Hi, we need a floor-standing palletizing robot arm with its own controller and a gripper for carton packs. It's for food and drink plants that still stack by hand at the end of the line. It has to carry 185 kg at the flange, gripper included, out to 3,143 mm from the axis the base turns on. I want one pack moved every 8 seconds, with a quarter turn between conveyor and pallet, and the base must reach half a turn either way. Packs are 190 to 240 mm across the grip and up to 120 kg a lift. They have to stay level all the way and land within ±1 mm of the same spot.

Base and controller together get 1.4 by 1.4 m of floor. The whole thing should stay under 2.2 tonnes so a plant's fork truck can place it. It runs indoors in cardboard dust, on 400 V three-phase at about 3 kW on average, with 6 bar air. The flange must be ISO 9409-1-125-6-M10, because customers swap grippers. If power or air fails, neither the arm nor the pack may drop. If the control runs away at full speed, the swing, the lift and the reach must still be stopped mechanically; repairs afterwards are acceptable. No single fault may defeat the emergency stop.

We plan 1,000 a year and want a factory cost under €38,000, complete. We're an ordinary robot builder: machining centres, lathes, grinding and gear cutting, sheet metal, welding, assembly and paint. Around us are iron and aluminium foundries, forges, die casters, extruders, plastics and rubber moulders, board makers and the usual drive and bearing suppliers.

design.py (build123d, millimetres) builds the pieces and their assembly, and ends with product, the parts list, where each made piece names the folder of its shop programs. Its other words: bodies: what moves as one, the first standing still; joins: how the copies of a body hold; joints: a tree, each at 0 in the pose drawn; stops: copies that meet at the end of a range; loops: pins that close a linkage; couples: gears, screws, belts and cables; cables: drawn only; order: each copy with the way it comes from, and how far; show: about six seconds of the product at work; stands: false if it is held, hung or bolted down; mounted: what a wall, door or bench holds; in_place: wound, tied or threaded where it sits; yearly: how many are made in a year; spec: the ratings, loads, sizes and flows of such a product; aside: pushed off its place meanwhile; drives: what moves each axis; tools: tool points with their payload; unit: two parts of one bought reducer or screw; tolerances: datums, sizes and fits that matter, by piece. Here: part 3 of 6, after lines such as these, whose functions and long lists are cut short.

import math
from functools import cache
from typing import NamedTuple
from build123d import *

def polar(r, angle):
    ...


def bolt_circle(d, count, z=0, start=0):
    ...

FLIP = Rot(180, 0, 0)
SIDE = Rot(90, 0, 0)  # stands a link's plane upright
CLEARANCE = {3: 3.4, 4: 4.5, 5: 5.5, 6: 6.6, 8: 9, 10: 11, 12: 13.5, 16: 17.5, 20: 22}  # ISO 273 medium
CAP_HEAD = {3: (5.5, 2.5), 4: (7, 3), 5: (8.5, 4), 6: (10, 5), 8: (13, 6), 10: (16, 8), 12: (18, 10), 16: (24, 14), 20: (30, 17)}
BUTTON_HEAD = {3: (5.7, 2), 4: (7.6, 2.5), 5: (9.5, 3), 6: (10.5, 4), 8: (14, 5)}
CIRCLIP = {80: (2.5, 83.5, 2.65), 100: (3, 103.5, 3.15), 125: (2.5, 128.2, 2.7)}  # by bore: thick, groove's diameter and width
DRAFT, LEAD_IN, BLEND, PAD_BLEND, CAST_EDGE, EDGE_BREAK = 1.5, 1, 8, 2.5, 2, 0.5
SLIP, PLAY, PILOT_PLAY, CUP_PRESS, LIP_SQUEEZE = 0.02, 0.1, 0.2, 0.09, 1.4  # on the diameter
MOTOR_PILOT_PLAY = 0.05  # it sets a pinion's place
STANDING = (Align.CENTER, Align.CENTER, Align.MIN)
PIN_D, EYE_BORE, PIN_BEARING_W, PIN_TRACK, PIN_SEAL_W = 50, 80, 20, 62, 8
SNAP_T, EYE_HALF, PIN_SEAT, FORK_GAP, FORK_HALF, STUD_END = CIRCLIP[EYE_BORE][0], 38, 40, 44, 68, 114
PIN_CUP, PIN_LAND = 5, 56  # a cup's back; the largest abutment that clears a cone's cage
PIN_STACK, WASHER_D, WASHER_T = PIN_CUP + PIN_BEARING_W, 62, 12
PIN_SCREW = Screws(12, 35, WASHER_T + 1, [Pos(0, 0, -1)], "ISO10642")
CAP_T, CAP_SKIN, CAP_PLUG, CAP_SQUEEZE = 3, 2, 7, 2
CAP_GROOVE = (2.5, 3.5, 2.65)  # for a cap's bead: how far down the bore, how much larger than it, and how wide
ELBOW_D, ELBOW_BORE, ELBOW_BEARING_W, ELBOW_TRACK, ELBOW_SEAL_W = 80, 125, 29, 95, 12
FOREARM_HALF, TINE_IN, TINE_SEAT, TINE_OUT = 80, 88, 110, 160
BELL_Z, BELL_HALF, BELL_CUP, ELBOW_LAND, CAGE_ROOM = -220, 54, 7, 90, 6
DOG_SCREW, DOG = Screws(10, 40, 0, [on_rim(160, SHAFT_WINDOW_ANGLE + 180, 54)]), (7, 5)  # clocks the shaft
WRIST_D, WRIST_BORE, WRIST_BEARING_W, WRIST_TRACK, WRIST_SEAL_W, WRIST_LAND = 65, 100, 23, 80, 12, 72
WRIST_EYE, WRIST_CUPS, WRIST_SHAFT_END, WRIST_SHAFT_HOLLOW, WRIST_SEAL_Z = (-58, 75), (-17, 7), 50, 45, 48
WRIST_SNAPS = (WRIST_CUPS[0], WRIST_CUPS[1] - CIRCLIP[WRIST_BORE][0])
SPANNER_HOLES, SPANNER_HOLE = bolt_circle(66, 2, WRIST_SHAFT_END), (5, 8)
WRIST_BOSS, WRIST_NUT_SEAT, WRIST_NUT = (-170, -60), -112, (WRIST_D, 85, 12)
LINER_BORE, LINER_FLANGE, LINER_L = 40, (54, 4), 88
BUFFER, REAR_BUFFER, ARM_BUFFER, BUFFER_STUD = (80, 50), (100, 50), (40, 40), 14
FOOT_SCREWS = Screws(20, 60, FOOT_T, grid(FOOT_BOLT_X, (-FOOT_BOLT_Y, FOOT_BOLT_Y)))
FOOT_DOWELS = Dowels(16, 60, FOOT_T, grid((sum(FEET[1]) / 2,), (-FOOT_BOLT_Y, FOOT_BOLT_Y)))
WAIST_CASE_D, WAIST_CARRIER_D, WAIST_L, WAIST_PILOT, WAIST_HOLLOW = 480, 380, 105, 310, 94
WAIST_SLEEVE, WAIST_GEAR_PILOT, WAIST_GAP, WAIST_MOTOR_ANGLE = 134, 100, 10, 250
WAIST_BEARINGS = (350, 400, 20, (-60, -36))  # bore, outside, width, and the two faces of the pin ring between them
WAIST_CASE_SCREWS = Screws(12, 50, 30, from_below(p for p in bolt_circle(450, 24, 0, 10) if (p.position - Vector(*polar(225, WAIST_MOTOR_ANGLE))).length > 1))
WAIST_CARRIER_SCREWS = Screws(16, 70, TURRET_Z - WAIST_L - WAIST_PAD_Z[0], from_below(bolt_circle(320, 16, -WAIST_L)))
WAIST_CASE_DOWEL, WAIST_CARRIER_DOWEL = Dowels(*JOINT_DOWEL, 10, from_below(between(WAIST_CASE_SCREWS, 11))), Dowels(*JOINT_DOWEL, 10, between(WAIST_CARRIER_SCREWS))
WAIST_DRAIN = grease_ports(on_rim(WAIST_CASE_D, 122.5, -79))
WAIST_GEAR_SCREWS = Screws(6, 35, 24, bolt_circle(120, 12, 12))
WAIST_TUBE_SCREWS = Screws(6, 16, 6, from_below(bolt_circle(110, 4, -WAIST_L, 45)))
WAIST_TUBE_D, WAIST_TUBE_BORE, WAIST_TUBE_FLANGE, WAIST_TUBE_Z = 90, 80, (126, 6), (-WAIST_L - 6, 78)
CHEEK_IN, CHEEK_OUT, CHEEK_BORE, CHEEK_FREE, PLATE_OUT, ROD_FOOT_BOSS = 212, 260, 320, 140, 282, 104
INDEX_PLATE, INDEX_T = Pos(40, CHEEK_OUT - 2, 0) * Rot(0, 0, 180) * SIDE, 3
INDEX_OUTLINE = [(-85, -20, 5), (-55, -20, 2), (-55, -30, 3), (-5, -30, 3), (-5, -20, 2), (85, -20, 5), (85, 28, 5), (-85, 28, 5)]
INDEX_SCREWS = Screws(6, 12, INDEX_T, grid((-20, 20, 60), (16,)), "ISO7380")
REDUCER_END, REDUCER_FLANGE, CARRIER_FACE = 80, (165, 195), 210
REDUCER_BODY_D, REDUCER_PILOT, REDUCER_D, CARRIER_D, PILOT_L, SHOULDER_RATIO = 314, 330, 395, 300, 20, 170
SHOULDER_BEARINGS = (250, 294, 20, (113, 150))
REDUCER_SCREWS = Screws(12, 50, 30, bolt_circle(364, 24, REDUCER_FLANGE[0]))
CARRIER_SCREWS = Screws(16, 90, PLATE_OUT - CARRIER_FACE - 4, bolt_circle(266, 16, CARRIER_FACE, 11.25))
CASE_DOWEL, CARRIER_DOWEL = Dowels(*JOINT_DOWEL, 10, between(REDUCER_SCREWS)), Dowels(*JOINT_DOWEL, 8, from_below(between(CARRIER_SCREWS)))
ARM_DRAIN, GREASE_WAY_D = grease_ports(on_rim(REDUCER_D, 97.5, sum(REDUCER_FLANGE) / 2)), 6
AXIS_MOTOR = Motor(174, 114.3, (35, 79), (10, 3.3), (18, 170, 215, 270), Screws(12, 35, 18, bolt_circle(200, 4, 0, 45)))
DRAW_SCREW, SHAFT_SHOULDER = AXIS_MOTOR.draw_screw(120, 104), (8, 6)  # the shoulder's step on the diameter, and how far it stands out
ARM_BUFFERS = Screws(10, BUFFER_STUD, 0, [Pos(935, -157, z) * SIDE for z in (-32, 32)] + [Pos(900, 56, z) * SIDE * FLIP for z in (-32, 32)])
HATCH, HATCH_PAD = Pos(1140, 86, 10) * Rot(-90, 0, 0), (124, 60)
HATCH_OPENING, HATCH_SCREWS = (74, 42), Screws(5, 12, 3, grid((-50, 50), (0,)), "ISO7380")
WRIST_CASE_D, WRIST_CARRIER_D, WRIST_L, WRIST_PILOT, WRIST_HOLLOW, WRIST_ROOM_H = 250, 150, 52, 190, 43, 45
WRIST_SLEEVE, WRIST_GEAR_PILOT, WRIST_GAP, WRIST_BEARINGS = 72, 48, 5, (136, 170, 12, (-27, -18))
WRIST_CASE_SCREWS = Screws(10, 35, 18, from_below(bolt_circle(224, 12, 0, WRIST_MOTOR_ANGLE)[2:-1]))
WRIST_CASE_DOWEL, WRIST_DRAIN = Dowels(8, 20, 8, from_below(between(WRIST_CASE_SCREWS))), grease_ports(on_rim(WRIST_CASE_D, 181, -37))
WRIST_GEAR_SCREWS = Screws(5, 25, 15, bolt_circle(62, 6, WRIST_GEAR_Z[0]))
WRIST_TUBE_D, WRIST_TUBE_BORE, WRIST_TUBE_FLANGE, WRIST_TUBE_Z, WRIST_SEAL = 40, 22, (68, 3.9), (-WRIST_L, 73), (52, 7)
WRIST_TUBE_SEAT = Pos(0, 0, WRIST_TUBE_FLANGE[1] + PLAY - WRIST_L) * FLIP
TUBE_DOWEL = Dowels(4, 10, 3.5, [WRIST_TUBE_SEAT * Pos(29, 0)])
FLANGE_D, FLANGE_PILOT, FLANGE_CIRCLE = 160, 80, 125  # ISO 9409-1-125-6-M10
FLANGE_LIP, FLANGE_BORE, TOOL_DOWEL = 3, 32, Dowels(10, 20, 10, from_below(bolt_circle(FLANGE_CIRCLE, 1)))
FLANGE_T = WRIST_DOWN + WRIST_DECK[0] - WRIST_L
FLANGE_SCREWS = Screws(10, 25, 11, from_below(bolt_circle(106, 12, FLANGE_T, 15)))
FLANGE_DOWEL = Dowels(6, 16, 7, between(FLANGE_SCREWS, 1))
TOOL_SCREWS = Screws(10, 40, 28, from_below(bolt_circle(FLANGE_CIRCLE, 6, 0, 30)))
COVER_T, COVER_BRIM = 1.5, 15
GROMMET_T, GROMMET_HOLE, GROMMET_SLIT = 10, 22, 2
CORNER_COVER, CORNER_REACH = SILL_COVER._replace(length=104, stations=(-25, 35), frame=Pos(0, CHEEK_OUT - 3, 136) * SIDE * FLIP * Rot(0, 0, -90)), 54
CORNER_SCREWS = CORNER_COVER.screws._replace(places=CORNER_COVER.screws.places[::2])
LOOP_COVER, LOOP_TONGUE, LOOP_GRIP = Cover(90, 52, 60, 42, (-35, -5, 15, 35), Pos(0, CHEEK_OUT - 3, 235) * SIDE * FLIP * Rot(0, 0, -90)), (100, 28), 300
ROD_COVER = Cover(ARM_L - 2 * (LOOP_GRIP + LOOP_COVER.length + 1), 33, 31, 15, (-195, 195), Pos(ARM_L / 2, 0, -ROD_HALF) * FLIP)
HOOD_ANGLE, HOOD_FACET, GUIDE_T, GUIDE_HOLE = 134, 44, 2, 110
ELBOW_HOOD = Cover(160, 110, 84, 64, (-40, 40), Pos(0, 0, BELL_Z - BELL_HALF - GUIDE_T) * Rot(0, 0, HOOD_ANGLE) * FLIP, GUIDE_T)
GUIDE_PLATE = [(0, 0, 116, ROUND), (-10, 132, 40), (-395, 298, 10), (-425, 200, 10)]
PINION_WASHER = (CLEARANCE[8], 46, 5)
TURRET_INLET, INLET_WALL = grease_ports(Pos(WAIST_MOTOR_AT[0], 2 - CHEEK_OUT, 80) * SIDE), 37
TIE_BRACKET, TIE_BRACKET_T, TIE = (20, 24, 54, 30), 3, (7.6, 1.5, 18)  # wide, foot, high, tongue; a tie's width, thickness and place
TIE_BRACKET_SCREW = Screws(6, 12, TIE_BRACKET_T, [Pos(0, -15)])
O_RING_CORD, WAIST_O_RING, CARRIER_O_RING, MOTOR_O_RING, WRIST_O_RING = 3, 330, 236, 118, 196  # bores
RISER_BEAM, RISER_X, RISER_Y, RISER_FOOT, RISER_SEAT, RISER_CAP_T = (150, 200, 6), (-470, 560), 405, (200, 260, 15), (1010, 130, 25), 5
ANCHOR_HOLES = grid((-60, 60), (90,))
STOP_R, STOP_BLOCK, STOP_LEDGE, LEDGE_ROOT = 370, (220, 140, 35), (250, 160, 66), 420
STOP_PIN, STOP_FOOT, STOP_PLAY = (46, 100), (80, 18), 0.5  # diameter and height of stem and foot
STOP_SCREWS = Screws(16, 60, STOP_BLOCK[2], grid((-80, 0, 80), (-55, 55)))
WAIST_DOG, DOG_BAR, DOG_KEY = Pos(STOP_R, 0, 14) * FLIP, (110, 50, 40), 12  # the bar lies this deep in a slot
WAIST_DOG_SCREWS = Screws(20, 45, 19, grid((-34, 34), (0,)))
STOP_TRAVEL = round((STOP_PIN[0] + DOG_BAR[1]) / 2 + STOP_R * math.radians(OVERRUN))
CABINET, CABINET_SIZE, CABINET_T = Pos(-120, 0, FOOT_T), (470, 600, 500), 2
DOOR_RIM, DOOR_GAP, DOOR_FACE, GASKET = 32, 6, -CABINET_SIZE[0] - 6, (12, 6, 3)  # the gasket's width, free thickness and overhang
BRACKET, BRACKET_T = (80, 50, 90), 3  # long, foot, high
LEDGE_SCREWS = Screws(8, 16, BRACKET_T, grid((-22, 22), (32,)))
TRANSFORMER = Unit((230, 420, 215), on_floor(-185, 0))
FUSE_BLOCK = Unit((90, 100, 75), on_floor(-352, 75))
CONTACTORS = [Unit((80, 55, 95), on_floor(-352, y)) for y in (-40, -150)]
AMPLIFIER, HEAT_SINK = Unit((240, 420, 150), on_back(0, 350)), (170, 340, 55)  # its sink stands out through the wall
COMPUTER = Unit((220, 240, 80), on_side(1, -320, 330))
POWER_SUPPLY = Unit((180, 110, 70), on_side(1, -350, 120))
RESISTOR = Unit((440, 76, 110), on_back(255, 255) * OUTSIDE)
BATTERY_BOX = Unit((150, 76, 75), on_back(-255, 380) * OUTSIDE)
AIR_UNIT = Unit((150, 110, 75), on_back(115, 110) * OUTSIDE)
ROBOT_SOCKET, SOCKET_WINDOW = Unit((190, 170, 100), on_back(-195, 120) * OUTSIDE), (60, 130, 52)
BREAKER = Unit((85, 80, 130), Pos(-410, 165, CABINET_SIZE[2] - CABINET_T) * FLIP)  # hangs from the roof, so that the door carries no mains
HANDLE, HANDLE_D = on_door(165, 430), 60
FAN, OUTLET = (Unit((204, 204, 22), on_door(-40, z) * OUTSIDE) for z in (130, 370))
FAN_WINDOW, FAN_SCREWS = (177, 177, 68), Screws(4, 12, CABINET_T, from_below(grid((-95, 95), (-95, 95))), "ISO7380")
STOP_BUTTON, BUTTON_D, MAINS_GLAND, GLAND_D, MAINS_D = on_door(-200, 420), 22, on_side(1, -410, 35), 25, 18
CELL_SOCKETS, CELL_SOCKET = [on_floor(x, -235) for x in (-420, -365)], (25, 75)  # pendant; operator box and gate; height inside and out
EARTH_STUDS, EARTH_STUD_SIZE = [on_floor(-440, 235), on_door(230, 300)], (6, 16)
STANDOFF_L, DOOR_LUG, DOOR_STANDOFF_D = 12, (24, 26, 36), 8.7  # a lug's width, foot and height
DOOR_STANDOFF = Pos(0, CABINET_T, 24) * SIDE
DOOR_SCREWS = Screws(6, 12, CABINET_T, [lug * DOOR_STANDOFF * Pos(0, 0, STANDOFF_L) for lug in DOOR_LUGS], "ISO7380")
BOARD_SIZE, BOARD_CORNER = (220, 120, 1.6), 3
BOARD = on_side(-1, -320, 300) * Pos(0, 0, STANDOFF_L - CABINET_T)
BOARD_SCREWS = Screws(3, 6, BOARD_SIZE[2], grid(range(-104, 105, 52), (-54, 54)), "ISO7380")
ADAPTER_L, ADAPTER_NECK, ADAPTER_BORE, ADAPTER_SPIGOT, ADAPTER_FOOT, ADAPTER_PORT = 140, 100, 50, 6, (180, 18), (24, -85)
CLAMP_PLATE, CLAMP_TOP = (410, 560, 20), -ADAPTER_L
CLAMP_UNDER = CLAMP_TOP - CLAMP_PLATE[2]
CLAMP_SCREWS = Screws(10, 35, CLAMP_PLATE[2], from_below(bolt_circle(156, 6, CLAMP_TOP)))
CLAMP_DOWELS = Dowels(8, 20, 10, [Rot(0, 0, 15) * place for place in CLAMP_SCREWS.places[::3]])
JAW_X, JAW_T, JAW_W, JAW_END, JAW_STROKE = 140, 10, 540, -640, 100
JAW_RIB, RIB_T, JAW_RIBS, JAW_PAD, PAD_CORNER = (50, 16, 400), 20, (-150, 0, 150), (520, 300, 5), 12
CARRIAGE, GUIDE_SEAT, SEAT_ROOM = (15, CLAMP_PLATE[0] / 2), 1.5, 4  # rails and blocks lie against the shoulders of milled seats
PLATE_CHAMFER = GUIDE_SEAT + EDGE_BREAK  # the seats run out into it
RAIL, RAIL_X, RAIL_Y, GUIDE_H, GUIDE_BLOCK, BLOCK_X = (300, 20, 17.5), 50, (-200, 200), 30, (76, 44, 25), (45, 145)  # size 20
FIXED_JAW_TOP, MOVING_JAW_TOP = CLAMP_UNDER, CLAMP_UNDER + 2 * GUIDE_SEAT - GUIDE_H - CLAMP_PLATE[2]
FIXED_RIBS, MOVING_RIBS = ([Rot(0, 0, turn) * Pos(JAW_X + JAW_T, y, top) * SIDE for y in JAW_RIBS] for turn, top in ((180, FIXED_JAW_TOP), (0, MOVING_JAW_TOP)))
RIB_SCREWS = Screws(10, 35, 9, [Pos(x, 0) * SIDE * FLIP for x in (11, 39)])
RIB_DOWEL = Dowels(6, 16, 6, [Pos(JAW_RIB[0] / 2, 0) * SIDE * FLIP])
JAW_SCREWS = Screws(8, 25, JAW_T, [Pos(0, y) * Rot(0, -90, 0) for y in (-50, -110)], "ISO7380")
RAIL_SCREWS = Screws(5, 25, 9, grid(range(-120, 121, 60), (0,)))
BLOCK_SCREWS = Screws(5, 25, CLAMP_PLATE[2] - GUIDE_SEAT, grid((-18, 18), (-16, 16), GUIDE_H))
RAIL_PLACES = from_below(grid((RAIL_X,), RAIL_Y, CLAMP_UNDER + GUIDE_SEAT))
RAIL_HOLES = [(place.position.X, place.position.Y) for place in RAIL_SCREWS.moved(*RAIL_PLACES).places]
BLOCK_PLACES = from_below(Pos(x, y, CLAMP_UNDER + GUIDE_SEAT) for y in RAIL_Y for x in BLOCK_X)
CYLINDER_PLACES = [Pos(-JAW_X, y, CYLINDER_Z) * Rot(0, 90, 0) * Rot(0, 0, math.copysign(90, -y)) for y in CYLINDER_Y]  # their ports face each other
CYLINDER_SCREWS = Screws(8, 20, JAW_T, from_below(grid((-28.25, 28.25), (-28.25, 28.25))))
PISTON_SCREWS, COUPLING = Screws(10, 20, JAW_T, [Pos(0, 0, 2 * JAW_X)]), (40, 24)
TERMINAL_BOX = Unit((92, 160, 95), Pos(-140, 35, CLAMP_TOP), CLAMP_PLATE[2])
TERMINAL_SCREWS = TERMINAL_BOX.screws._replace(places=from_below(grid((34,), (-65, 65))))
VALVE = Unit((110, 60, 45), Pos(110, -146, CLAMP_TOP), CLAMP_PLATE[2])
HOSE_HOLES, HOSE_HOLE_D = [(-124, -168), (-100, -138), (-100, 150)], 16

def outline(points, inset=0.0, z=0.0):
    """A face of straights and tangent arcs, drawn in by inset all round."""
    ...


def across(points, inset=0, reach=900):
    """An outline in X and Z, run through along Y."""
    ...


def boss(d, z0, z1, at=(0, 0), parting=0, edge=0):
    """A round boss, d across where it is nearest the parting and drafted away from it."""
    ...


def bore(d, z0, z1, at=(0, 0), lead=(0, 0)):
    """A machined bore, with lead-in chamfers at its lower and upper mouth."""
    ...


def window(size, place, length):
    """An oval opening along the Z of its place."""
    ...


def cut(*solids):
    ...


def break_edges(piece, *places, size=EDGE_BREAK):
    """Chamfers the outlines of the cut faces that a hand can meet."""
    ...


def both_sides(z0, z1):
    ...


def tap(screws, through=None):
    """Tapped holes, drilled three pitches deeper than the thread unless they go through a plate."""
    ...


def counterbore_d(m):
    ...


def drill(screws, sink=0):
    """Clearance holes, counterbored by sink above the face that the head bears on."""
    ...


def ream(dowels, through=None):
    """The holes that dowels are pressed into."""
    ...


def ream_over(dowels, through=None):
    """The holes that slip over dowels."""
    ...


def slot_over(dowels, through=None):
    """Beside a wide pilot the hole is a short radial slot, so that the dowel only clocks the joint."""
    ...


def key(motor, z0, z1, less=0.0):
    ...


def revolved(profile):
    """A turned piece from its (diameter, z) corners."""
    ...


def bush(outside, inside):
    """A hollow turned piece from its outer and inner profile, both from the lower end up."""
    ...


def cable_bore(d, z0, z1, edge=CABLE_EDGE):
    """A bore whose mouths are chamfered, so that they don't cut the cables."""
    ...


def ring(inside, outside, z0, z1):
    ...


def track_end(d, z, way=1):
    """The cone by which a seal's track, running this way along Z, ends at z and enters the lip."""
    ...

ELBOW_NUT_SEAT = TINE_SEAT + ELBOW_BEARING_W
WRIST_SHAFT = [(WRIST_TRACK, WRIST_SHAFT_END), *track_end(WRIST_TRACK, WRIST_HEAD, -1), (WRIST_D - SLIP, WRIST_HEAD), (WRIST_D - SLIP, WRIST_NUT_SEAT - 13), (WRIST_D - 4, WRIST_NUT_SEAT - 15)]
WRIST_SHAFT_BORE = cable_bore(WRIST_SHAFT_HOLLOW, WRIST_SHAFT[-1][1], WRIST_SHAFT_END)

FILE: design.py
def make_wrist_shaft():
    """Hollow for the wrist's leads; a face spanner holds it while the nut is tightened."""
    with BuildPart() as shaft:
        add(bush(WRIST_SHAFT[::-1], WRIST_SHAFT_BORE))
        cut(*(place * bore(SPANNER_HOLE[0], -SPANNER_HOLE[1], 0) for place in SPANNER_HOLES))
    return shaft.part

LINER_OUTSIDE = [(LINER_FLANGE[0], LINER_FLANGE[1]), (LINER_FLANGE[0], 0), (WRIST_SHAFT_HOLLOW + PLAY, 0), (WRIST_SHAFT_HOLLOW + PLAY, 2 - LINER_L), (WRIST_SHAFT_HOLLOW - 1, -LINER_L)]


def make_wrist_liner():
    """One from each end of the shaft. The leads slide in them, so that their twist spreads from the boot to the junction box."""
    with BuildPart() as liner:
        add(bush(LINER_OUTSIDE[::-1], [(LINER_BORE, -LINER_L), (LINER_BORE, LINER_FLANGE[1])]))
        fillet(liner.edges().filter_by(GeomType.CIRCLE).group_by(Axis.Z)[-1].sort_by(SortBy.RADIUS)[0], LINER_FLANGE[1])
    return liner.part


def spacer_profiles(d, outside):
    """A sleeve on a shaft of diameter d."""
    length = outside[-1][1]
    return outside, [(d + PLAY, 0), (d + PLAY, length - 0.5), (d + PLAY + 1, length)]


# Each spacer stands between a bearing's cone and its seat, and a lip seal runs on it.
PIVOT_SPACER = spacer_profiles(PIN_D, [(PIN_TRACK, 0), *track_end(PIN_TRACK, PIN_SEAT - PIN_STACK)])
BELL_SPACER = spacer_profiles(ELBOW_D, [*track_end(ELBOW_TRACK, 0, -1)[::-1], *track_end(ELBOW_TRACK, -ELBOW_NUT_SEAT - (BELL_Z + BELL_CUP + ELBOW_BEARING_W))])
WRIST_SPACER = spacer_profiles(WRIST_D, [(WRIST_TRACK, 0), *track_end(WRIST_TRACK, WRIST_SNAPS[0] - WRIST_BEARING_W - WRIST_BOSS[1])])
DRAW_WASHER = spacer_profiles(PINION_WASHER[0], [(PINION_WASHER[1], 0), (PINION_WASHER[1], PINION_WASHER[2] - 1), (PINION_WASHER[1] - 1, PINION_WASHER[2])])


def shim_profiles(d, land, length):
    """A plain ring between two cones, narrow enough to clear their cages and to pass through a fitted cup."""
    return [(land, 0), (land, length)], cable_bore(d + PLAY, 0, length, LEAD_IN / 2)


# Shims and tine spacers are ground in steps of 0.02 and picked for the preload once the cups are home; the screw or nut then clamps the inner rings solid.
# A fitter's mandrel keeps cones and shim in line until the pin or shaft pushes it out.
PIVOT_SHIM = shim_profiles(PIN_D, PIN_LAND, 2 * PIN_CUP)
ELBOW_SHIM = shim_profiles(ELBOW_D, ELBOW_LAND, 2 * BELL_CUP)
WRIST_SHIM = shim_profiles(WRIST_D, WRIST_LAND, WRIST_CUPS[1] - WRIST_CUPS[0])
TINE_SPACER_L = TINE_SEAT - FOREARM_HALF
TINE_SPACER = ([*track_end(ELBOW_TRACK, 0, -1)[::-1], (ELBOW_TRACK, TINE_SPACER_L - CAGE_ROOM), (ELBOW_LAND, TINE_SPACER_L - CAGE_ROOM), (ELBOW_LAND, TINE_SPACER_L)],
               cable_bore(ELBOW_D + PLAY, 0, TINE_SPACER_L, LEAD_IN / 2))
WASHER_HOLE, WASHER_SINK = CLEARANCE[PIN_SCREW.m], 2.24 * PIN_SCREW.m  # ISO 10642
PIVOT_WASHER = ([(WASHER_D, 0), (WASHER_D, WASHER_T - 2), (WASHER_D - 4, WASHER_T)],
                [(WASHER_HOLE, 0), (WASHER_HOLE, WASHER_T - (WASHER_SINK - WASHER_HOLE) / 2), (WASHER_SINK, WASHER_T)])


def make_pivot_washer():
    return bush(*PIVOT_WASHER)


def cap_profile(d, plug):
    """A rubber cap whose rim is squeezed into a bore, and whose square-backed bead snaps into the groove there. Its thin middle gives as the shut-in air warms."""
    down, larger, _ = CAP_GROOVE
    bead = [(plug - 1, -CAP_PLUG), (plug + larger, -down - 1), (plug + larger, -down), (plug + CAP_SQUEEZE, -down)]
    return [(0, CAP_T - CAP_SKIN), (plug - 9, CAP_T - CAP_SKIN), (plug - 8, -CAP_PLUG), *bead, (plug + CAP_SQUEEZE, 0), (d, 0), (d - 1, CAP_T - 1.5), (d - 4, CAP_T), (0, CAP_T)]


def make_cap(d, plug):
    return revolved(cap_profile(d, plug))


# ---------------------------------------------------------------- sheet metal

def folded(path, t, x0, x1):
    """Sheet from x0 to x1 along X. path: its middle line in Y and Z, bent at an inside radius of one thickness."""
    points = [Vector(*p) for p in path]
    ways = [(b - a).normalized() for a, b in zip(points, points[1:])]
    left, right = [], []
    for p, a, b in zip(points, ways[:1] + ways, ways + ways[-1:]):
        out, turn = Vector(-a.Y - b.Y, a.X + b.X) / (1 + a.dot(b)) * t / 2, (a.cross(b).Z > 0.01) - (a.cross(b).Z < -0.01)
        left.append(((p + out).X, (p + out).Y, abs(turn) * 1.5 * t - turn * t / 2))
        right.append(((p - out).X, (p - out).Y, abs(turn) * 1.5 * t + turn * t / 2))
    return Solid.extrude(Plane.YZ.offset(x0) * outline(right + left[::-1]), (x1 - x0, 0, 0))


def cover_path(cover):
    y, brim, low, high = (cover.width - COVER_T) / 2, cover.width / 2 + COVER_BRIM, COVER_T / 2, cover.height - COVER_T / 2
    return [(-brim, low), (-y, low), (-y, high), (y, high), (y, low), (brim, low)]


def make_cover(cover):
    with BuildPart() as part:
        add(folded(cover_path(cover), COVER_T, -cover.length / 2, cover.length / 2))
        drill(cover.screws)
    return part.part


def make_rod_cable_cover():
    with BuildPart() as cover:
        add(make_cover(ROD_COVER))
        lengthwise = cover.edges().filter_by(Axis.X).group_by(Axis.Y)
        chamfer(lengthwise[0] + lengthwise[-1], EDGE_BREAK)
    return cover.part


LOOP_BEND = Vector(LOOP_COVER.length / 2 + 5, LOOP_COVER.height - COVER_T / 2)
LOOP_NOSE = [(p.X, p.Y) for p in (LOOP_BEND - (15, 0), LOOP_BEND, LOOP_BEND + polar(*LOOP_TONGUE))]


def make_loop_cover():
    half = LOOP_COVER.width / 2 - 2 * COVER_T
    with BuildPart() as cover:
        add(make_cover(LOOP_COVER))
        add(Rot(0, 0, -90) * folded(LOOP_NOSE, COVER_T, -half, half))
    return cover.part


HOOD_END, HOOD_TOP = (COVER_T - ELBOW_HOOD.length) / 2, ELBOW_HOOD.height - COVER_T / 2
HOOD_NOSE = [(HOOD_END, COVER_T), (HOOD_END, HOOD_TOP - HOOD_FACET), (HOOD_END + HOOD_FACET, HOOD_TOP), (HOOD_END + HOOD_FACET + 10, HOOD_TOP)]
HOOD_NOTCH = [(-ELBOW_HOOD.length / 2, HOOD_TOP - HOOD_FACET - 4), (HOOD_NOSE[3][0] - 8, HOOD_TOP - 4), (HOOD_NOSE[3][0], HOOD_TOP - 4)]  # in the side walls


def make_elbow_hood():
    """A cover whose top is folded down in two facets to close one end."""
    half = ELBOW_HOOD.width / 2 - 2 * COVER_T
    with BuildPart() as hood:
        add(make_cover(ELBOW_HOOD))
        cut(across([(x, z, 0) for x, z in (*HOOD_NOTCH, (HOOD_NOTCH[-1][0], 100), (HOOD_NOTCH[0][0], 100))]))
        add(Rot(0, 0, -90) * folded(HOOD_NOSE, COVER_T, -half, half))
    return hood.part


CORNER_END, CORNER_TOP = (COVER_T - CORNER_COVER.length) / 2, CORNER_COVER.height - COVER_T / 2
CORNER_PATH = [*cover_path(CORNER_COVER)[:3], (CORNER_REACH, CORNER_TOP)]
CORNER_NOSE = [(CORNER_END, COVER_T), (CORNER_END, CORNER_TOP), (CORNER_END + 10, CORNER_TOP)]


def make_corner_cover():
    """Joins the turret's two covers into an L over the slot that the cables come through."""
    with BuildPart() as cover:
        add(folded(CORNER_PATH, COVER_T, CORNER_END + 3 * COVER_T, CORNER_COVER.length / 2))
        add(Rot(0, 0, -90) * folded(CORNER_NOSE, COVER_T, -CORNER_REACH, CORNER_COVER.width / 2 - 3 * COVER_T))
        drill(CORNER_SCREWS)
    return cover.part


def make_index_plate():
    """Its tongue shows from outside where the waist stands."""
    with BuildPart() as index:
        extrude(outline(INDEX_OUTLINE), INDEX_T, dir=(0, 0, 1))
        drill(INDEX_SCREWS)
    return index.part


def make_forearm_cover():
    long, wide = HATCH_PAD
    with BuildPart() as cover:
        plate(2 - long / 2, long / 2 - 2, wide - 4, 0, HATCH_SCREWS.grip, 6)
        drill(HATCH_SCREWS)
    return cover.part


def grommet_corners(cover):
    """It fills the cover's end and grips the harness, over which it is pushed by its slit."""
    half, top, r, z, slit = cover.width / 2 - COVER_T, cover.height - COVER_T, GROMMET_HOLE / 2, cover.harness, GROMMET_SLIT / 2
    side = [(r, z + r, r - 1), (r, z - r, r - 1 - slit), (slit, z - r, 0), (slit, 0, 0), (half, 0, 0), (half, top, COVER_T)]
    return side + [(-x, y, radius) for x, y, radius in side[::-1]]


def make_grommet(cover):
    with BuildPart() as grommet:
        extrude(outline(grommet_corners(cover)), GROMMET_T, dir=(0, 0, 1))
    return grommet.part


def cover_end(cover):
    return cover.frame * Plane.YZ.offset(cover.length / 2 - GROMMET_T).location


def tie_bracket_path(high=TIE_BRACKET[2]):
    _, foot, _, tongue = TIE_BRACKET
    return [(-foot, TIE_BRACKET_T / 2), (0, TIE_BRACKET_T / 2), *((y, high - TIE_BRACKET_T / 2) for y in (0, tongue))]


def make_cable_bracket(high=TIE_BRACKET[2]):
    """Cables are tied to its tongue at the end of a length that twists."""
    with BuildPart() as bracket:
        add(folded(tie_bracket_path(high), TIE_BRACKET_T, -TIE_BRACKET[0] / 2, TIE_BRACKET[0] / 2))
        drill(TIE_BRACKET_SCREW)
    return bracket.part


def make_harness_guide(chamfered=True):
    with BuildPart() as guide:
        extrude(outline(GUIDE_PLATE), GUIDE_T, dir=(0, 0, 1))
        Hole(GUIDE_HOLE / 2)
        if chamfered:
            chamfer(guide.edges().filter_by(Plane.XY), EDGE_BREAK)  # the harness slides over these edges
        with Locations(GUIDE_HOLES):
            Hole(CLEARANCE[ELBOW_HOOD.screws.m] / 2)
    return guide.part


GUIDE_HOLES = [(place.position.X, place.position.Y) for place in ELBOW_HOOD.screws.moved(ELBOW_HOOD.frame).places]
DEEP, WIDE, HIGH = CABINET_SIZE
SHELL_PATH = [((CABINET_T - WIDE) / 2, HIGH), ((CABINET_T - WIDE) / 2, CABINET_T / 2), ((WIDE - CABINET_T) / 2, CABINET_T / 2), ((WIDE - CABINET_T) / 2, HIGH)]
ROOF_PATH = [(CABINET_T / 2, CABINET_T), (CABINET_T / 2, HIGH - CABINET_T / 2), (DEEP, HIGH - CABINET_T / 2)]
DOOR_PATHS = [[(-half, DOOR_RIM), (-half, CABINET_T / 2), (half, CABINET_T / 2), (half, DOOR_RIM)] for half in ((span + CABINET_T) / 2 + DOOR_GAP for span in (WIDE, HIGH))]
LUG_PATH = [(CABINET_T / 2, DOOR_LUG[2]), (CABINET_T / 2, CABINET_T / 2), (DOOR_LUG[1], CABINET_T / 2)]
BRACKET_PATH = [(BRACKET_T / 2, BRACKET[2]), (BRACKET_T / 2, BRACKET_T / 2), (BRACKET[1], BRACKET_T / 2)]
ROOF_FRAME, DOOR_FRAME = Rot(0, 0, 90), Pos(DOOR_FACE, 0, HIGH / 2) * Rot(0, 90, 0)
DOOR_EDGE = DOOR_FRAME * Pos(0, 0, DOOR_RIM)
DOOR_CORNER = (WIDE + HIGH) / 2 + DOOR_GAP + CABINET_T + GASKET[2] - EDGE_BREAK  # where the chamfers on the rims' ends, drawn on, cross the door's centre lines


def wall_opening(unit, size):
    with Locations(unit.place):
        Box(*size[:2], 4 * CABINET_T, mode=Mode.SUBTRACT)


def wall_holes(d, *places):
    cut(*(place * bore(d, -CABINET_T, 0) for place in places))


def make_cabinet_shell(chamfered=True):
    """Floor and both sides."""
    with BuildPart() as shell:
        add(folded(SHELL_PATH, CABINET_T, -DEEP, 0))
        if chamfered:
            top = shell.edges().group_by(Axis.Z)[-1].sort_by(Axis.Y)
            chamfer([top[0], top[-1]], EDGE_BREAK)
        for unit in (TRANSFORMER, FUSE_BLOCK, *CONTACTORS, COMPUTER, POWER_SUPPLY):
            drill(unit.screws.moved(unit.place))
        cut(*(BOARD * place * bore(4.2, -STANDOFF_L, 0) for place in BOARD_SCREWS.places))  # clinch standoffs M3
        wall_holes(EARTH_STUD_SIZE[0], EARTH_STUDS[0])
        wall_holes(GLAND_D + 0.5, MAINS_GLAND, *CELL_SOCKETS)
    return shell.part


def make_cabinet_roof():
    """Inner wall and roof, seam-welded between the shell's sides."""
    half = WIDE / 2 - CABINET_T
    with BuildPart() as roof:
        add(ROOF_FRAME * folded(ROOF_PATH, CABINET_T, -half, half))
        with Locations((0, -half, CABINET_T), (0, half, CABINET_T)):
            Box(10, 3, 3, rotation=(45, 0, 0), mode=Mode.SUBTRACT)  # clear of the shell's bends; the seam fills these corners
        wall_opening(ROBOT_SOCKET, SOCKET_WINDOW)
        wall_opening(AMPLIFIER, HEAT_SINK)
        for unit in (AMPLIFIER, RESISTOR, BATTERY_BOX, AIR_UNIT, ROBOT_SOCKET, BREAKER):
            drill(unit.screws.moved(unit.place))
    return roof.part


def make_cabinet_door(chamfered=True):
    """A pan that overlaps the cabinet all round; its screws draw it onto four standoffs, which set the gasket's squeeze."""
    with BuildPart() as door:
        for path, turn, span in zip(DOOR_PATHS, (0, 90), (HIGH, WIDE)):
            add(DOOR_FRAME * Rot(0, 0, turn) * folded(path, CABINET_T, -span / 2 - GASKET[2], span / 2 + GASKET[2]))
        if chamfered:
            break_edges(door, DOOR_EDGE)
            with BuildSketch(Plane(DOOR_FRAME)):
                RegularPolygon(DOOR_CORNER, 4)
            extrude(amount=2 * DOOR_RIM, both=True, mode=Mode.INTERSECT)
        drill(DOOR_SCREWS)
        wall_holes(BUTTON_D + 0.5, STOP_BUTTON, HANDLE)
        wall_holes(EARTH_STUD_SIZE[0], EARTH_STUDS[1])
        for unit in (FAN, OUTLET):
            wall_opening(unit, FAN_WINDOW)
            drill(FAN_SCREWS.moved(unit.place))
    return door.part


def make_door_lug():
    with BuildPart() as lug:
        add(folded(LUG_PATH, CABINET_T, -DOOR_LUG[0] / 2, DOOR_LUG[0] / 2))
        cut(DOOR_STANDOFF * bore(DOOR_STANDOFF_D, 0, CABINET_T))
    return lug.part


def make_cabinet_bracket():
    with BuildPart() as bracket:
        add(folded(BRACKET_PATH, BRACKET_T, -BRACKET[0] / 2, BRACKET[0] / 2))
        drill(LEDGE_SCREWS)
    return bracket.part


def plate(x0, x1, wide, z, t, corner=8):
    """Adds a flat plate with rounded corners, centred in Y, whose underside is at z."""
    with BuildSketch(Plane.XY.offset(z)) as blank:
        with Locations(((x0 + x1) / 2, 0)):
            RectangleRounded(x1 - x0, wide, corner)
    extrude(blank.sketch, t)


def make_stop_board():
    long, wide, thick = BOARD_SIZE
    with BuildPart() as board:
        plate(-long / 2, long / 2, wide, 0, thick, BOARD_CORNER)
        cut(*(place * bore(3.2, 0, thick) for place in BOARD_SCREWS.places))
    return board.part


# ---------------------------------------------------------------- riser

RISER_L, RISER_SPAN = RISER_X[1] - RISER_X[0], 2 * RISER_Y - RISER_BEAM[0]


def make_riser_beam(length):
    wide, high, wall = RISER_BEAM
    with BuildPart() as beam:
        with BuildSketch(Plane.YZ):
            RectangleRounded(wide, high, 2 * wall)
            RectangleRounded(wide - 2 * wall, high - 2 * wall, wall, mode=Mode.SUBTRACT)
        extrude(amount=length / 2, both=True)
    return beam.part


def make_riser_side_beam():
    """Its ends stand out round the caps."""
    with BuildPart() as beam:
        add(make_riser_beam(RISER_L))
        break_edges(beam, *(Rot(0, 90, 0) * end for end in both_sides(-RISER_L / 2, RISER_L / 2)))
    return beam.part


def make_riser_cap():
    wide, high, wall = RISER_BEAM
    with BuildPart() as cap:
        plate((wall - high) / 2, (high - wall) / 2, wide - wall, 0, RISER_CAP_T, 9)
    return cap.part


def make_riser_foot():
    long, wide, thick = RISER_FOOT
    with BuildPart() as foot:
        plate(-long / 2, long / 2, wide, 0, thick, 15)
        with Locations(ANCHOR_HOLES):
            Hole(CLEARANCE[20] / 2)  # floor anchors M20
    return foot.part


def under_foot(holes, side):
    """Those of the pedestal's screws or dowels that go into the seat on this side."""
    return holes._replace(places=[Pos(0, -side * RISER_Y) * place for place in holes.places if place.position.Y * side > 0])


def make_riser_seat(side):
    """Both seats are faced in one plane after welding."""
    long, wide, thick = RISER_SEAT
    middle = sum(RISER_X) / 2
    with BuildPart() as seat:
        plate(middle - long / 2, middle + long / 2, wide, -thick, thick)
        break_edges(seat, Pos())
        tap(under_foot(FOOT_SCREWS, side), thick)
        ream(under_foot(FOOT_DOWELS, side), thick)
    return seat.part


# ---------------------------------------------------------------- waist stop

STOP_SLOT, STOP_RECESS = (2 * STOP_TRAVEL + STOP_PIN[0] - STOP_PLAY, STOP_PIN[0]), (2 * STOP_TRAVEL + STOP_FOOT[0], STOP_FOOT[0])
STOP_PIN_PROFILE = [(d - STOP_PLAY, z) for d, z in ((STOP_FOOT[0], 0), (STOP_FOOT[0], STOP_FOOT[1] - STOP_PLAY), (STOP_PIN[0], STOP_FOOT[1] - STOP_PLAY),
                                                    (STOP_PIN[0], STOP_PIN[1] - 2), (STOP_PIN[0] - 4, STOP_PIN[1]))]


def make_stop_block():
    with BuildPart() as block:
        Box(*STOP_BLOCK, align=STANDING)
        cut(window(STOP_SLOT, Pos(), STOP_BLOCK[2]), window(STOP_RECESS, Pos(), STOP_FOOT[1]))
        drill(STOP_SCREWS)
    return block.part


def make_stop_pin():
    """It holds the drive's peak torque. A run at full speed, load and reach (9.5 kJ) bends it by some 45 degrees, and it is then replaced."""
    return revolved([(0, 0), *STOP_PIN_PROFILE, (0, STOP_PIN[1])])


def make_waist_dog():
    with BuildPart() as dog:
        Box(*DOG_BAR, align=STANDING)
        drill(WAIST_DOG_SCREWS, DOG_BAR[2] - WAIST_DOG_SCREWS.grip)
    return dog.part


# ---------------------------------------------------------------- carton clamp

def make_clamp_adapter():
    (foot, thick), top, spigot = ADAPTER_FOOT, -TOOL_SCREWS.grip, FLANGE_PILOT - 3 * SLIP
    with BuildPart() as adapter:
        add(revolved([(ADAPTER_BORE, CLAMP_TOP), (foot, CLAMP_TOP), (foot, CLAMP_TOP + thick), (ADAPTER_NECK, CLAMP_TOP + thick), (ADAPTER_NECK, top),
                      (FLANGE_D, top), (FLANGE_D, 0), (spigot, 0), (spigot, ADAPTER_SPIGOT - 1), (spigot - 2, ADAPTER_SPIGOT), (ADAPTER_BORE, ADAPTER_SPIGOT)]))
        drill(TOOL_SCREWS)
        tap(CLAMP_SCREWS, thick)
        cut(*(bore(counterbore_d(TOOL_SCREWS.m), CLAMP_TOP, CLAMP_TOP + thick, (p.position.X, p.position.Y)) for p in TOOL_SCREWS.places))  # the driver's way in
        ream_over(TOOL_DOWEL, -top)
        ream(CLAMP_DOWELS, thick)
        cut(Pos(0, 0, ADAPTER_PORT[1]) * SIDE * bore(ADAPTER_PORT[0], -foot, foot))  # hose and cable outlets
    return adapter.part


def seat_edges(wide):
    """The two edges of each guide's seat: a shoulder and a free edge at +Y, two free edges at -Y."""
    return [(y - wide / 2, y + wide / 2 + SEAT_ROOM) if y > 0 else (y - (wide + SEAT_ROOM) / 2, y + (wide + SEAT_ROOM) / 2) for y in RAIL_Y]


def guide_seats(wide, z, way):
    """One guide lies against its seat's shoulder; the other is lined up by running the carriage along."""
    wall = [(EDGE_BREAK, z), (0, z + way * EDGE_BREAK), (0, z + way * GUIDE_SEAT)]
    with BuildSketch(Plane.YZ) as seats:
        for y0, y1 in seat_edges(wide):
            Polygon(*((y0 - out, at) for out, at in wall), *((y1 + out, at) for out, at in wall[::-1]), align=None)
    extrude(seats.sketch, CLAMP_PLATE[0], both=True, mode=Mode.SUBTRACT)


def rib_holes(ribs):
    drill(RIB_SCREWS.moved(*ribs), CLAMP_PLATE[2] - RIB_SCREWS.grip)
    cut(*(place * bore(counterbore_d(RIB_SCREWS.m), RIB_SCREWS.grip, CLAMP_PLATE[2], lead=(0, EDGE_BREAK)) for place in RIB_SCREWS.moved(*ribs).places))
    ream_over(RIB_DOWEL.moved(*ribs))


def guide_plate_form(x0, x1, under, chamfered=True):
    _, wide, thick = CLAMP_PLATE
    with BuildPart() as form:
        plate(x0, x1, wide, under, thick)
        if chamfered:
            break_edges(form, *both_sides(under, under + thick), size=PLATE_CHAMFER)
    return form.part


def make_clamp_plate():
    long, _, thick = CLAMP_PLATE
    with BuildPart() as top:
        add(guide_plate_form(-long / 2, long / 2, CLAMP_UNDER))
        guide_seats(RAIL[1], CLAMP_UNDER, 1)
        for screws in (CLAMP_SCREWS, TERMINAL_SCREWS.moved(TERMINAL_BOX.place), VALVE.screws.moved(VALVE.place)):
            drill(screws)
        rib_holes(FIXED_RIBS)
        ream_over(CLAMP_DOWELS, thick)
        tap(RAIL_SCREWS.moved(*RAIL_PLACES), thick - GUIDE_SEAT)
        cut(*(bore(RAIL_SCREWS.m, CLAMP_TOP - 1, CLAMP_TOP, at, (0, EDGE_BREAK)) for at in RAIL_HOLES))
        cut(*(bore(HOSE_HOLE_D, CLAMP_UNDER, CLAMP_TOP, at, (EDGE_BREAK, EDGE_BREAK)) for at in HOSE_HOLES))
    return top.part


def make_jaw_carriage():
    thick = CLAMP_PLATE[2]
    with BuildPart() as carriage:
        add(guide_plate_form(*CARRIAGE, MOVING_JAW_TOP))
        guide_seats(GUIDE_BLOCK[1], MOVING_JAW_TOP + thick, -1)
        drill(BLOCK_SCREWS.moved(*BLOCK_PLACES))
        rib_holes(MOVING_RIBS)
    return carriage.part


def jaw(x, top, ribs, screws):
    """The plate hangs on its three ribs, which carry the grip's moment into the plate or carriage above."""
    with BuildPart() as part:
        with BuildSketch(Plane.YZ.offset(x)):
            add(outline([(-JAW_W / 2, JAW_END, 20), (JAW_W / 2, JAW_END, 20), (JAW_W / 2, top - 1, 0), (-JAW_W / 2, top - 1, 0)]))
        extrude(amount=JAW_T)
        drill(screws.moved(*CYLINDER_PLACES))
        drill(JAW_SCREWS.moved(*ribs))
    return part.part


def make_fixed_jaw():
    return jaw(-JAW_X - JAW_T, FIXED_JAW_TOP, FIXED_RIBS, CYLINDER_SCREWS)


def make_moving_jaw():
    return jaw(JAW_X, MOVING_JAW_TOP, MOVING_RIBS, PISTON_SCREWS)


def jaw_rib_form():
    root, tip, long = JAW_RIB
    with BuildPart() as form:
        with BuildSketch():
            Polygon((0, 3), (0, -long), (tip, -long), (root, -long / 3), (root, 3), align=None)
        extrude(amount=RIB_T / 2, both=True)
    return form.part


def make_jaw_rib():
    """Its top is milled square."""
    with BuildPart() as rib:
        add(jaw_rib_form())
        split(bisect_by=Plane.XZ)
        break_edges(rib, *both_sides(-RIB_T / 2, RIB_T / 2))
        tap(RIB_SCREWS)
        tap(JAW_SCREWS)
        ream(RIB_DOWEL)
    return rib.part


def make_jaw_pad():
    wide, high, thick = JAW_PAD
    with BuildPart() as pad:
        plate(-high / 2, high / 2, wide, 0, thick, PAD_CORNER)
    return pad.part


# ---------------------------------------------------------------- bought parts

def hexagon(flats, z0, z1):
    return Solid.extrude(Face(Wire.make_polygon([(*polar(flats / math.sqrt(3), 60 * k), z0) for k in range(6)])), (0, 0, z1 - z0))


@cache
def make_screw(standard, m, length):
    shank = [(0, -length), (m - 1.2, -length), (m, 0.6 - length)]
    if standard == "ISO4762":
        (d, flats), top = CAP_HEAD[m], m
        head = [(m, 0), (d, 0), (d, 0.9 * m), (d - 0.2 * m, top)]
    elif standard == "ISO7380":
        (d, flats), top = BUTTON_HEAD[m], 0.55 * m
        head = [(m, 0), (d, 0), (d, 0.1 * m), (0.85 * d, 0.3 * m), (0.52 * d, top)]
    else:
        flats, top = 2 * m / 3, 0
        head = [(m, -0.62 * m), (2.24 * m, 0)]
    with BuildPart() as screw:
        add(revolved([*shank, *head, (0, top)]))
        cut(hexagon(flats, top - (0.55 if standard == "ISO4762" else 0.35) * m, top))
    return screw.part


def make_drain_plug():
    m, length = ARM_DRAIN.m, ARM_DRAIN.length
    with BuildPart() as screw:
        add(revolved([(0, -length), (m - 1.2, -length), (m, 0.6 - length), (m, 0), (0, 0)]))
        cut(hexagon(m / 2, -4, 0))
    return screw.part


@cache
def make_dowel(d, length):
    return revolved([(0, 0), (0.8 * d, 0), (d, d / 10), (d, length - d / 10), (0.8 * d, length), (0, length)])


def make_dog_screw():
    m, length, (d, point) = DOG_SCREW.m, DOG_SCREW.length, DOG
    with BuildPart() as screw:
        add(revolved([(0, -length), (d, -length), (d, point - length), (m, point - length), (m, 0), (0, 0)]))
        cut(hexagon(m / 2, -6, 0))
    return screw.part


def make_o_ring(inside):
    with BuildPart() as seal:
        Torus((inside + O_RING_CORD) / 2, O_RING_CORD / 2)
    return seal.part


O_RING_DEPTH = 0.8 * O_RING_CORD
IN_GROOVE = Pos(0, 0, O_RING_CORD / 2 - O_RING_DEPTH)


def o_ring_groove(inside, face):
    cut(face * ring(inside, inside + 2.8 * O_RING_CORD, -O_RING_DEPTH, 0))


def make_cone(d, outside, width):
    """A tapered roller bearing's inner ring with its rollers; the small end is at z = 0."""
    step = (outside - d) / 10
    return revolved([(d, 0), (d + 3 * step, 0), (d + 3 * step, 1), (d + 5.5 * step - 0.1, 1), (d + 8 * step - 0.1, width - 1), (d + 5 * step, width - 1), (d + 5 * step, width), (d, width)])


def make_cup(d, outside, width):
    step = (outside - d) / 10
    return revolved([(d + 5.5 * step, 0), (outside, 0), (outside, width - 1), (d + 8 * step, width - 1), (d + 5.5 * step, 1)])


def make_lip_seal(d, outside, width):
    return revolved([(d + 3, 0), (outside, 0), (outside, width), (outside - 3, width), (outside - 3, 2), (d + 6, 2), (d + 4, width - 1), (d - LIP_SQUEEZE, width - 1), (d - LIP_SQUEEZE, width - 3)])


def make_end_seal(d, width):
    return revolved([(0, 0), (d + 0.4, 0), (d + 0.4, width - 1), (d - 1, width), (d - 4, width), (d - 4, 2), (0, 2)])


def make_snap_ring(d):
    thick, groove, _ = CIRCLIP[d]
    with BuildPart() as clip:
        add(ring(d - 9, groove, 0, thick))
        with Locations((d / 2, 0)):
            Box(d / 2, d / 6, 4 * thick, mode=Mode.SUBTRACT)
    return clip.part


def make_lock_nut(d, outside, thick):
    with BuildPart() as nut:
        add(revolved([(d, 0), (outside - 10, 0), (outside, 3), (outside, thick), (d, thick)]))
        with PolarLocations(outside / 2, 4):
            Box(7, 8, 3 * thick, mode=Mode.SUBTRACT)
    return nut.part


def make_buffer(d, high):
    m = ARM_BUFFERS.m
    return revolved([(0, -BUFFER_STUD), (m, -BUFFER_STUD), (m, 0), (d, 0), (d, high - 3), (d - 6, high), (0, high)])


def make_grease_fitting(nipple):
    with BuildPart() as fitting:
        add([bore(TURRET_INLET.m, -TURRET_INLET.length, 0), hexagon(13, 0, 5)])
        if nipple:
            add(revolved([(0, 5), (7, 5), (4.5, 10), (6.5, 12), (6.5, 14), (4, 16), (0, 16)]))
    return fitting.part


def octagon(flats, diagonal, z0, z1):
    a, b = flats / 2, diagonal / math.sqrt(2) - flats / 2
    corners = [(a, -b), (a, b), (b, a), (-b, a), (-a, b), (-a, -b), (-b, -a), (b, -a)]
    return Solid.extrude(outline([(x, y, 6) for x, y in corners], z=z0), (0, 0, z1 - z0))


def motor_sockets(motor):
    """Where the power, the encoder and the brake lead enter their angled plugs, from the flange's side."""
    (_, stator, brake, _), side = motor.heights, -motor.frame / 2
    return Vector(-20, side - 0.2 * motor.frame, stator - 45), Vector(20, side - 14, brake - 6), Vector(34, side - 14, brake - 38)

def make_motor_stator(motor):
    flange, stator, _, _ = motor.heights
    circle, plug = 2 * motor.screws.places[0].position.length, motor_sockets(motor)[0]
    with BuildPart() as housing:
        add([octagon(motor.frame, circle + 2.4 * motor.screws.m, 0, flange), bore(motor.pilot - MOTOR_PILOT_PLAY, -4, 0)])
        add(octagon(motor.frame - 2, circle - 2.2 * motor.screws.m, flange, stator))
        add(Pos(plug.X, 0, plug.Z + 25) * SIDE * bore(32, 0, -plug.Y))
        add(bore(36, plug.Z, plug.Z + 44, (plug.X, plug.Y)))
        cut(bore(motor.shaft[0] + 0.1, -4, stator), bore(0.6 * motor.frame + 1, flange, stator - 8), bore(motor.shaft[0] + SHAFT_SHOULDER[0] + 0.1, -4, flange))
        drill(motor.screws)
        o_ring_groove(MOTOR_O_RING, FLIP)
    return housing.part


def make_motor_rotor(motor, draw_screw):
    (d, out), (flange, stator, brake, _) = motor.shaft, motor.heights
    with BuildPart() as rotor:
        add([bore(d - SLIP, -out, brake - 2), bore(0.6 * motor.frame, flange + 2, stator - 10), bore(10, 0, brake + 14)])
        add(bore(d + SHAFT_SHOULDER[0], -SHAFT_SHOULDER[1], flange + 2))
        add(bore(0.6 * motor.frame, stator + 6, stator + 12))  # brake disc
        add(key(motor, 4 - out, -14, 0.3))
        tap(draw_screw)
    return rotor.part


def make_motor_brake(motor):
    (_, stator, brake, _), plug = motor.heights, motor_sockets(motor)[2]
    with BuildPart() as housing:
        add(octagon(motor.frame - 8, motor.frame - 6, stator, brake))
        add([Pos(plug.X, 0, plug.Z + 19) * SIDE * bore(14, 0, -plug.Y), bore(17, plug.Z, plug.Z + 28, (plug.X, plug.Y))])
        cut(bore(0.6 * motor.frame + 4, stator, stator + 12.3), bore(motor.shaft[0] + 1, stator, brake))
    return housing.part


def make_motor_encoder(motor):
    """The absolute encoder in its red cap."""
    (_, _, brake, end), plug = motor.heights, motor_sockets(motor)[1]
    with BuildPart() as cap:
        add(octagon(motor.frame - 10, motor.frame - 6, brake, end - 12))
        fillet(cap.edges().group_by(Axis.Z)[-1], 5)
        add(boss(0.52 * motor.frame, end - 13, end, edge=4))
        add([Pos(plug.X, 0, plug.Z + 19) * SIDE * bore(16, 0, -plug.Y), bore(20, plug.Z, plug.Z + 30, (plug.X, plug.Y))])
        cut(bore(10.2, brake, brake + 15))
        cut(*(place * bore(9, end - 18, end) for place in bolt_circle(motor.frame - 32, 4, 0, 45)))
    return cap.part


def drain(port, depth):
    """A plugged way from a reducer's rim to the room behind its lip seal, which the grease reaches last."""
    tap(port)
    cut(port.places[0] * bore(GREASE_WAY_D, -depth, 0))


def grease_ways(circle, z0, z1):
    cut(*(place * bore(2 * GREASE_WAY_D, z0, z1) for place in bolt_circle(circle, 3)))


def make_shoulder_reducer_case():
    """Pin ring with the main bearings' seats; the cycloid discs and eccentrics are undrawn."""
    end, (under, top) = REDUCER_END, REDUCER_FLANGE
    inside, outside, width, (low, high) = SHOULDER_BEARINGS
    with BuildPart() as case:
        add(revolved([(0, end), (REDUCER_BODY_D, end), (REDUCER_BODY_D, under - PILOT_L), (REDUCER_PILOT - PILOT_PLAY, under - PILOT_L), (REDUCER_PILOT - PILOT_PLAY, under),
                      (REDUCER_D, under), (REDUCER_D, top), (CARRIER_D + 24, top), (CARRIER_D + 24, top - 12), (CARRIER_D + 4, top - 12), (CARRIER_D + 4, high + width - 1),
                      (outside, high + width - 1), (outside, high), (inside + 22, high), (inside + 22, low), (outside, low), (outside, end + 10), (37, end + 10), (37, end + 5), (0, end + 5)]))
        drill(REDUCER_SCREWS)
        slot_over(CASE_DOWEL, top - under)
        drain(ARM_DRAIN, (REDUCER_D - CARRIER_D) / 2)
    return case.part


def make_shoulder_reducer_carrier():
    inside, _, width, (low, high) = SHOULDER_BEARINGS
    with BuildPart() as carrier:
        add(revolved([(37, low - width), (inside, low - width), (inside, high + width), (CARRIER_D - PILOT_PLAY, high + width), (CARRIER_D - PILOT_PLAY, CARRIER_FACE),
                      (60, CARRIER_FACE), (60, CARRIER_FACE - 24), (37, CARRIER_FACE - 24)]))
        tap(CARRIER_SCREWS)
        slot_over(CARRIER_DOWEL)
        grease_ways(CARRIER_D / 2, low - width, CARRIER_FACE)
        o_ring_groove(CARRIER_O_RING, Pos(0, 0, CARRIER_FACE))
    return carrier.part


def make_shoulder_reducer_input():
    d, out = AXIS_MOTOR.shaft
    with BuildPart() as gear:
        add([bore(36, REDUCER_END + 6, CARRIER_FACE), bore(56, CARRIER_FACE - 20, PLATE_OUT - 10)])
        cut(bore(d, PLATE_OUT - out, PLATE_OUT), key(AXIS_MOTOR, PLATE_OUT - out, PLATE_OUT))
        drill(DRAW_SCREW.moved(Pos(0, 0, PLATE_OUT)), 20)
    return gear.part


def hollow_case(d, carrier, length, pilot, sleeve, bearings, screws, dowel, port, o_ring, gap):
    """The case of a hollow cycloidal reducer, hanging from z = 0."""
    inside, outside, width, (low, high) = bearings
    with BuildPart() as case:
        add(revolved([(carrier + 24, gap - length), (d - 4, gap - length), (d, gap + 2 - length), (d, 0), (pilot - PLAY, 0), (pilot - PLAY, 5), (sleeve + 0.1, 5), (sleeve + 0.1, high + width + 1),
                      (outside, high + width + 1), (outside, high), (inside + 22, high), (inside + 22, low), (outside, low), (outside, low - width), (carrier + 24, low - width)]))
        drill(screws, length)
        slot_over(dowel)
        drain(port, (d - inside) / 2)
        grease_ways((pilot + sleeve) / 2, high + width, 5)
        o_ring_groove(o_ring, Pos())
    return case.part


def hollow_carrier(d, length, tube, sleeve, bearings):
    inside, _, width, (low, high) = bearings
    return revolved([(tube, -length), (d, -length), (d, low - width), (inside, low - width), (inside, high + width),
                     (sleeve + 8, high + width), (sleeve + 8, low), (tube, low)])


def input_sleeve(hollow, d, pilot, bearings, screws):
    _, _, width, (low, high) = bearings
    seat, end, collar = screws.places[0].position.Z, low + 0.1, high + width + 0.9
    with BuildPart() as sleeve:
        add(revolved([(hollow, end), (d + 6, end), (d + 6, collar), (d, collar), (d, seat), (pilot - SLIP, seat), (pilot - SLIP, seat + 6), (hollow, seat + 6)]))
        tap(screws)
    return sleeve.part


def make_waist_reducer_case():
    return hollow_case(WAIST_CASE_D, WAIST_CARRIER_D, WAIST_L, WAIST_PILOT, WAIST_SLEEVE, WAIST_BEARINGS, WAIST_CASE_SCREWS, WAIST_CASE_DOWEL, WAIST_DRAIN, WAIST_O_RING, WAIST_GAP)


def make_waist_reducer_carrier():
    with BuildPart() as carrier:
        add(hollow_carrier(WAIST_CARRIER_D - PILOT_PLAY, WAIST_L, WAIST_TUBE_D, WAIST_SLEEVE, WAIST_BEARINGS))
        tap(WAIST_CARRIER_SCREWS)
        tap(WAIST_TUBE_SCREWS)
        slot_over(WAIST_CARRIER_DOWEL)
        o_ring_groove(WAIST_TUBE_D, Pos(0, 0, -WAIST_L) * FLIP)
    return carrier.part


def make_waist_reducer_input():
    return input_sleeve(WAIST_HOLLOW, WAIST_SLEEVE, WAIST_GEAR_PILOT, WAIST_BEARINGS, WAIST_GEAR_SCREWS)


def make_wrist_reducer_case():
    return hollow_case(WRIST_CASE_D, WRIST_CARRIER_D, WRIST_L, WRIST_PILOT, WRIST_SLEEVE, WRIST_BEARINGS, WRIST_CASE_SCREWS, WRIST_CASE_DOWEL, WRIST_DRAIN, WRIST_O_RING, WRIST_GAP)


CARRIER_FLANGE_SCREWS, CARRIER_FLANGE_DOWEL = (holes.moved(Pos(0, 0, -WRIST_L - FLANGE_T)) for holes in (FLANGE_SCREWS, FLANGE_DOWEL))


def make_wrist_reducer_carrier():
    with BuildPart() as carrier:
        add(hollow_carrier(WRIST_CARRIER_D - 3 * SLIP, WRIST_L, WRIST_TUBE_D, WRIST_SLEEVE, WRIST_BEARINGS))
        cut(bore(WRIST_TUBE_FLANGE[0] + 1, -WRIST_L, WRIST_TUBE_SEAT.position.Z))
        o_ring_groove(WRIST_TUBE_D, WRIST_TUBE_SEAT)
        tap(CARRIER_FLANGE_SCREWS)
        slot_over(CARRIER_FLANGE_DOWEL)
        ream(TUBE_DOWEL)
    return carrier.part


def make_wrist_reducer_input():
    return input_sleeve(WRIST_HOLLOW, WRIST_SLEEVE, WRIST_GEAR_PILOT, WRIST_BEARINGS, WRIST_GEAR_SCREWS)
